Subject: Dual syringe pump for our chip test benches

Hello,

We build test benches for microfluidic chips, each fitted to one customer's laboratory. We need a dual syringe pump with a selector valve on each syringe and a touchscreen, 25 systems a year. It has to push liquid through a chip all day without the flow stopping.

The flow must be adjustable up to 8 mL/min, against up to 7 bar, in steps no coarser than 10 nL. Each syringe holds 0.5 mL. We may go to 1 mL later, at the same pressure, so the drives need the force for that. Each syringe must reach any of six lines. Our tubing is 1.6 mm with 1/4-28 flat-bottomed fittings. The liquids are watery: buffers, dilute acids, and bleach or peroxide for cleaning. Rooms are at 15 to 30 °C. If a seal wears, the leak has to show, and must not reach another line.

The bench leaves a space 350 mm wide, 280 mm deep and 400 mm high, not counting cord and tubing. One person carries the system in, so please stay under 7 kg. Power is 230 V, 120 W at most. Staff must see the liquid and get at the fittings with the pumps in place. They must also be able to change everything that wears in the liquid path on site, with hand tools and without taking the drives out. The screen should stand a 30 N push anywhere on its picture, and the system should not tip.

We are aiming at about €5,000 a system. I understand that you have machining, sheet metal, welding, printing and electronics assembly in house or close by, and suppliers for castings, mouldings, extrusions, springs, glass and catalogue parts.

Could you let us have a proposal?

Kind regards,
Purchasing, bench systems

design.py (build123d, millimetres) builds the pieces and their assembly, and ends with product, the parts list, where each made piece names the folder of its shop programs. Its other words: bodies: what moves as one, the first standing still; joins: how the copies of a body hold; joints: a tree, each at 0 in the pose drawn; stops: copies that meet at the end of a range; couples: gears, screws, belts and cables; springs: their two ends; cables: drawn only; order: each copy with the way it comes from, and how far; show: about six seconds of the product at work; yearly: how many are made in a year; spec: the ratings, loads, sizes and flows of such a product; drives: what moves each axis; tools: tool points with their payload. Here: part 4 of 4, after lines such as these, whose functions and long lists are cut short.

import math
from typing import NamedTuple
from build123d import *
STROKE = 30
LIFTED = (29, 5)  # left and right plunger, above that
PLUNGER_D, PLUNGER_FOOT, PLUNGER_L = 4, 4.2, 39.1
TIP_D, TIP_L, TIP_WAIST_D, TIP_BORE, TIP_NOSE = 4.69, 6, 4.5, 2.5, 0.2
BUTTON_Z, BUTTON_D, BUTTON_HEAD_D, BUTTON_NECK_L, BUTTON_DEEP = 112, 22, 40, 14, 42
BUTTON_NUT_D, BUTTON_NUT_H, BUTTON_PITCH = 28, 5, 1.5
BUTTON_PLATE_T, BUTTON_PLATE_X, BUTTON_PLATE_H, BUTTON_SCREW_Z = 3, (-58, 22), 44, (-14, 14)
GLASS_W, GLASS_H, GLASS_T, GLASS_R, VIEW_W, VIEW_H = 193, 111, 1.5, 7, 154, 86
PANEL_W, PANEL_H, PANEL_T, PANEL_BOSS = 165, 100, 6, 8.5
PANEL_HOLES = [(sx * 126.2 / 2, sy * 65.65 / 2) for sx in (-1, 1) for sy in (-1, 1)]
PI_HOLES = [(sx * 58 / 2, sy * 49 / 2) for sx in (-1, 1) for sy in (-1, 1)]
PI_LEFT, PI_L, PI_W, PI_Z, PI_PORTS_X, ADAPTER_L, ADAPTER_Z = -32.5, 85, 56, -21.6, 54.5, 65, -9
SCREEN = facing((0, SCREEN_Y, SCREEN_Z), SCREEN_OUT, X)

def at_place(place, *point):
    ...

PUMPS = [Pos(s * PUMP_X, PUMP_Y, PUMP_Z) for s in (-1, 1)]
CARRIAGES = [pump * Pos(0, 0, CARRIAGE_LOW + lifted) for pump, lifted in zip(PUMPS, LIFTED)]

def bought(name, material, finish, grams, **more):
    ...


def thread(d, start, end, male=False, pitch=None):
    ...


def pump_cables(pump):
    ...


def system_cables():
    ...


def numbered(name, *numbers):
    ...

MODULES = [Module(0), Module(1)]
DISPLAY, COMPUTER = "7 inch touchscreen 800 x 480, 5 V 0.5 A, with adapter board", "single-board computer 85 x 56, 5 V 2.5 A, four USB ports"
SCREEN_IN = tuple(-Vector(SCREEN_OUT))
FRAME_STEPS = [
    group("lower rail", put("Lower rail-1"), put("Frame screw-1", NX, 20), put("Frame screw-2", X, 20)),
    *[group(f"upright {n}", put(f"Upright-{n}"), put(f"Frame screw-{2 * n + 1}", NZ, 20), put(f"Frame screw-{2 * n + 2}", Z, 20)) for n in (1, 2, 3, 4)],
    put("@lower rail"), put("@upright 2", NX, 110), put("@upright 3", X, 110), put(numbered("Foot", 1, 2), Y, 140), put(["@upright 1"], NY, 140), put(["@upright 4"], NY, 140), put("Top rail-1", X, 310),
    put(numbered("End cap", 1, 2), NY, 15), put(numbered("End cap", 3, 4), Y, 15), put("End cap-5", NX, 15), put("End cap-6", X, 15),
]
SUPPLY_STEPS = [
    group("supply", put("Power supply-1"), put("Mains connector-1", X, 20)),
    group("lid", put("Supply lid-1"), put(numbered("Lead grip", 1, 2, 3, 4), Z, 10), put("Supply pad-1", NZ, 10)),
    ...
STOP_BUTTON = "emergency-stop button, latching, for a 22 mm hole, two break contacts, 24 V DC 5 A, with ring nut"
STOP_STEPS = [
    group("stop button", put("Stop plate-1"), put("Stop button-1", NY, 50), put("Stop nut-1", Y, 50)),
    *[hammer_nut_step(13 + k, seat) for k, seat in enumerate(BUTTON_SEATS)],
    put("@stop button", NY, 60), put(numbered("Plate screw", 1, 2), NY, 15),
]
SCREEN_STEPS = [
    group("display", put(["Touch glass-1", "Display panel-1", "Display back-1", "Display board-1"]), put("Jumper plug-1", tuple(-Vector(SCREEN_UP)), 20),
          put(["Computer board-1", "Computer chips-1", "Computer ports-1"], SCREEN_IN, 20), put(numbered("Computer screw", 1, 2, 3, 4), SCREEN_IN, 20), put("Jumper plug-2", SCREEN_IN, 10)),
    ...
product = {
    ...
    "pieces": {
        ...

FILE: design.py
        "Encoder scale": bought("self-adhesive magnetic scale 4 x 1, pole pitch 2", "bonded ferrite", "black plastic", 0.7),
        "Encoder magnet": bought("ring magnet 14 x 10 x 3, magnetised across, neodymium", "neodymium", "nickel", 1.7),
        "Syringe barrel": bought("precision-bore borosilicate glass tube 10 x 4.61, ends ground square and polished", "glass", "clear", 5.5),
        "Encoder socket": bought("JST SH socket BM04B, 4 poles, 1 A", "PA6", "white plastic", 0.1),
        "Encoder edge socket": bought("JST SH socket SM04B, 4 poles, 1 A", "PA6", "white plastic", 0.1),
        "Encoder plug": bought("JST SH plug SHR-04V, 4 poles, 1 A", "PA6", "white plastic", 0.05),
        "Motor socket": bought("JST PH socket B4B, 4 poles, 2 A", "PA6", "blue plastic", 0.3),
        "Motor edge socket": bought("JST PH socket S4B, 4 poles, 2 A", "PA6", "blue plastic", 0.4),
        "Motor plug": bought("JST PH plug PHR-4, 4 poles, 2 A", "PA6", "white plastic", 0.2),
        "Stack header": bought("pin header, male 2x9, 2 mm pitch", "PA6", "black plastic", 0.4),
        "Stack socket": bought("pin header, female 2x9, 2 mm pitch", "PA6", "red plastic", 0.5),
        "Heat sink": bought("finned heat sink 9 x 8 x 10, with insulating adhesive pad", "aluminium 6063", "anodised aluminium", 1.1),
        "Jumper plug": bought("crimp plug for 2.54 mm pin headers, 2 poles, 3 A", "PA6", "black plastic", 0.3),
        "USB socket": bought("USB mini-B socket for boards", "steel", "nickel", 0.8),
        "Power jack": bought("DC barrel socket 5.5 x 2.1, for boards, 24 V 5 A", "PA6", "black plastic", 1.5),
        "Mini USB plug": bought("USB plug, mini-B, moulded on a 3.5 mm cable", "PVC", "white plastic", 3),
        "USB-A plug": bought("USB plug, USB-A, moulded on a 3.5 mm cable", "PVC", "white plastic", 5),
        "Micro USB plug": bought("USB plug, micro-B, moulded on a 3.5 mm cable, 2.5 A", "PVC", "white plastic", 2.5),
        "Power plug": bought("DC plug 5.5 x 2.1, angled, 24 V 5 A, moulded on a two-core lead", "PVC", "black plastic", 4),
        "Touch glass": bought(DISPLAY, "glass", "#14142a paint", 60),
        "Display panel": bought(DISPLAY, "glass", "#0a8cf5 plastic", 60),
        "Display back": bought(DISPLAY, "steel", "zinc steel", 135, threads=[thread(3, (x, y, -PANEL_BOSS), (x, y, 5 - PANEL_BOSS)) for x, y in PANEL_HOLES] + [thread(2.5, (x, y, PI_Z), (x, y, PI_Z + 6)) for x, y in PI_HOLES]),
        "Display board": bought(DISPLAY, "FR4", "green paint", 22),
        "Computer board": bought(COMPUTER, "FR4", "green paint", 20),
        "Computer chips": bought(COMPUTER, "PA6", "black plastic", 8),
        "Computer ports": bought(COMPUTER, "steel", "nickel", 22),
        "Power supply": bought("sealed desktop power supply 230 V to 24 V, 5 A, 120 W, fused, IEC C6 inlet", "PC V0", "black plastic", 420),
        "Supply pad": bought("self-adhesive foam pad 100 x 40 x 3", "foam", "black rubber", 1.5),
        "Mains connector": bought("IEC C5 connector, 250 V 2.5 A, moulded on a three-core mains cord", "PVC", "black plastic", 15),
        "Cord bushing": bought("snap-in cord grip for a 6 mm cord, 2.4 mm wall", "PA6", "black plastic", 1.6),
        "Terminal block": bought("lever terminal block, 3 poles x 4 entries, 32 A", "PA6", "grey plastic", 14),
        "Stop button": bought(STOP_BUTTON, "PA6", "red plastic", 45, threads=[thread(BUTTON_D, (0, 0, -BUTTON_PLATE_T), (0, 0, -BUTTON_NECK_L), True, BUTTON_PITCH)]),
        "Stop nut": bought(STOP_BUTTON, "PA6", "black plastic", 2, threads=[thread(BUTTON_D, (0, 0, 0), (0, 0, BUTTON_NUT_H), pitch=BUTTON_PITCH)]),
        "Converter": bought("potted DC-DC converter 24 V to 5 V, 3 A, 15 W, with screw terminals", "PC", "black plastic", 30),
        "Lead grip": bought("snap-in cord grip for a 3.5 mm lead, 3 mm wall", "PA6", "black plastic", 0.4),
        "Lead clip": bought("snap-in cable clip for a 3.5 mm lead, for profile slot 8", "PA6", "black plastic", 0.4),
    },
    "bodies": {"frame": ["Lower rail-1"], **MODULES[0].bodies(), **MODULES[1].bodies()},

    "joins": [
        *[pair for module in MODULES for pair in module.joins()],
        *[[cap, bar, "snap"] for cap, bar in zip(numbered("End cap", 1, 2, 3, 4, 5, 6), numbered("Foot", 1, 2, 1, 2) + numbered("Top rail", 1, 1))],
        *[[f"Insert-{n}", "Screen wedge-1" if n < 5 else "Supply tray-1", "press"] for n in range(1, 9)],
        *[[plug, "Computer ports-1", "press"] for plug in ("USB-A plug-1", "USB-A plug-2", "Micro USB plug-1")],
        ["Jumper plug-1", "Display board-1", "press"], ["Jumper plug-2", "Computer chips-1", "press"], ["Supply pad-1", "Supply lid-1", "glue"],
        ["Mains connector-1", "Power supply-1", "press"], ["Cord bushing-1", "Supply tray-1", "snap"],
        *[[grip, "Supply lid-1", "snap"] for grip in numbered("Lead grip", 1, 2, 3, 4)],
        *[[clip, bar, "snap"] for clip, bar in zip(numbered("Lead clip", 1, 2, 3), ("Upright-3", "Top rail-1", "Upright-4"))],
        ["Touch glass-1", "Display back-1", "glue"], ["Display panel-1", "Display back-1", "glue"], ["Computer chips-1", "Computer board-1", "solder"], ["Computer ports-1", "Computer board-1", "solder"],
        ["Display board-1", "Display back-1", "press"],
    ],
    "joints": [joint for module in MODULES for joint in module.joints()],
    "stops": [module.stop() for module in MODULES],
    "springs": [spring for module in MODULES for spring in module.springs()],
    "couples": [couple for module in MODULES for couple in module.couples()],
    "drives": [drive for module in MODULES for drive in module.drives()],
    # the payload is that of the module's largest syringe, 1 mL at 7 bar: 23 N on the plunger; the one fitted asks for half of it
    "tools": [{"on": module.one("Plunger tip"), "at": at_place(carriage, 0, 0, PLUNGER_FOOT + PLUNGER_L + TIP_L), "payload_kg": 2.3} for module, carriage in zip(MODULES, CARRIAGES)],
    # Rails
    #   230 V, 0.6 A: mains cord, through the bushing, to the sealed, fused supply. The mains ends there and the output is isolated, so the frame needs no earth.
    #   24 V, 5 A: supply to the terminal block; from there a two-core lead to each pump's jack (2.2 A peak, fused on its driver board) and one to the converter.
    #   The pumps' plus has its own pole there, fed through the stop button, whose two break contacts lie in series. The computer turns only one valve at a time.
    # 5 V, 3 A: converter to the computer's micro USB socket; two wires from its header feed the touchscreen.
    #   3.3 V, 0.5 A: a converter on each driver board feeds the controller board, through the stack header, and both encoders.
    # Each pump
    #   Plunger motor, 0.48 A at most: driver U1, socket J4, four wires inside the body; red and blue are one winding, green and black the other.
    #   Valve motor, 2 A at most: driver U2, socket J2, four wires over the arm.
    #   Each driver's current is set by a filtered PWM line from the controller, and is nil until its firmware runs.
    #   Linear encoder: socket J5, four-core lead inside the body. Angle encoder: socket J3, four-core lead through the shelf.
    #   Commands: a USB lead from the computer to the controller's bridge, with a TVS array at its socket. The stop command takes the enable line from both drivers; the stop button takes the 24 V from both pumps. There is no brake or fan.
    "cables": [*pump_cables(PUMPS[0]), *pump_cables(PUMPS[1]), *system_cables()],
    "order": [*MODULES[0].steps(), *MODULES[1].steps(), *FRAME_STEPS, *MODULES[0].hanging(), *MODULES[1].hanging(), *STOP_STEPS, *SUPPLY_STEPS, *SCREEN_STEPS],
    # one syringe delivers while the other refills; then the valves turn, one after the other, and they change roles
    "show": [
        {"move": {"left plunger": STROKE - LIFTED[0], "right plunger": -LIFTED[1]}, "seconds": 0.5},
        {"move": {"left valve": 180}, "seconds": 0.5},
        {"move": {"right valve": -180}, "seconds": 0.5},
        {"move": {"left plunger": -LIFTED[0], "right plunger": STROKE - LIFTED[1]}, "seconds": 2.2, "steady": True},
        {"move": {"left valve": 0}, "seconds": 0.5},
        {"move": {"right valve": 0}, "seconds": 0.5},
        {"move": {"left plunger": 0, "right plunger": 0}, "seconds": 2, "steady": True},
    ],
    "spec": {
        "grams": 6000,  # an estimate: two modules of 1.5 kg, frame, screen, supply and stop button
        "volts": 230, "watts": 120,
        "loads": [*[{"joint": module.body("plunger"), "newtons": 200} for module in MODULES], *[{"in": module.one("Valve body"), "bar": 7} for module in MODULES],
                  {"on": "Touch glass-1", "newtons": 30, "way": SCREEN_IN, "at": at_place(SCREEN, VIEW_W / 2, VIEW_H / 2, 0)}],
        "flows": [module.flow() for module in MODULES],
    },
}
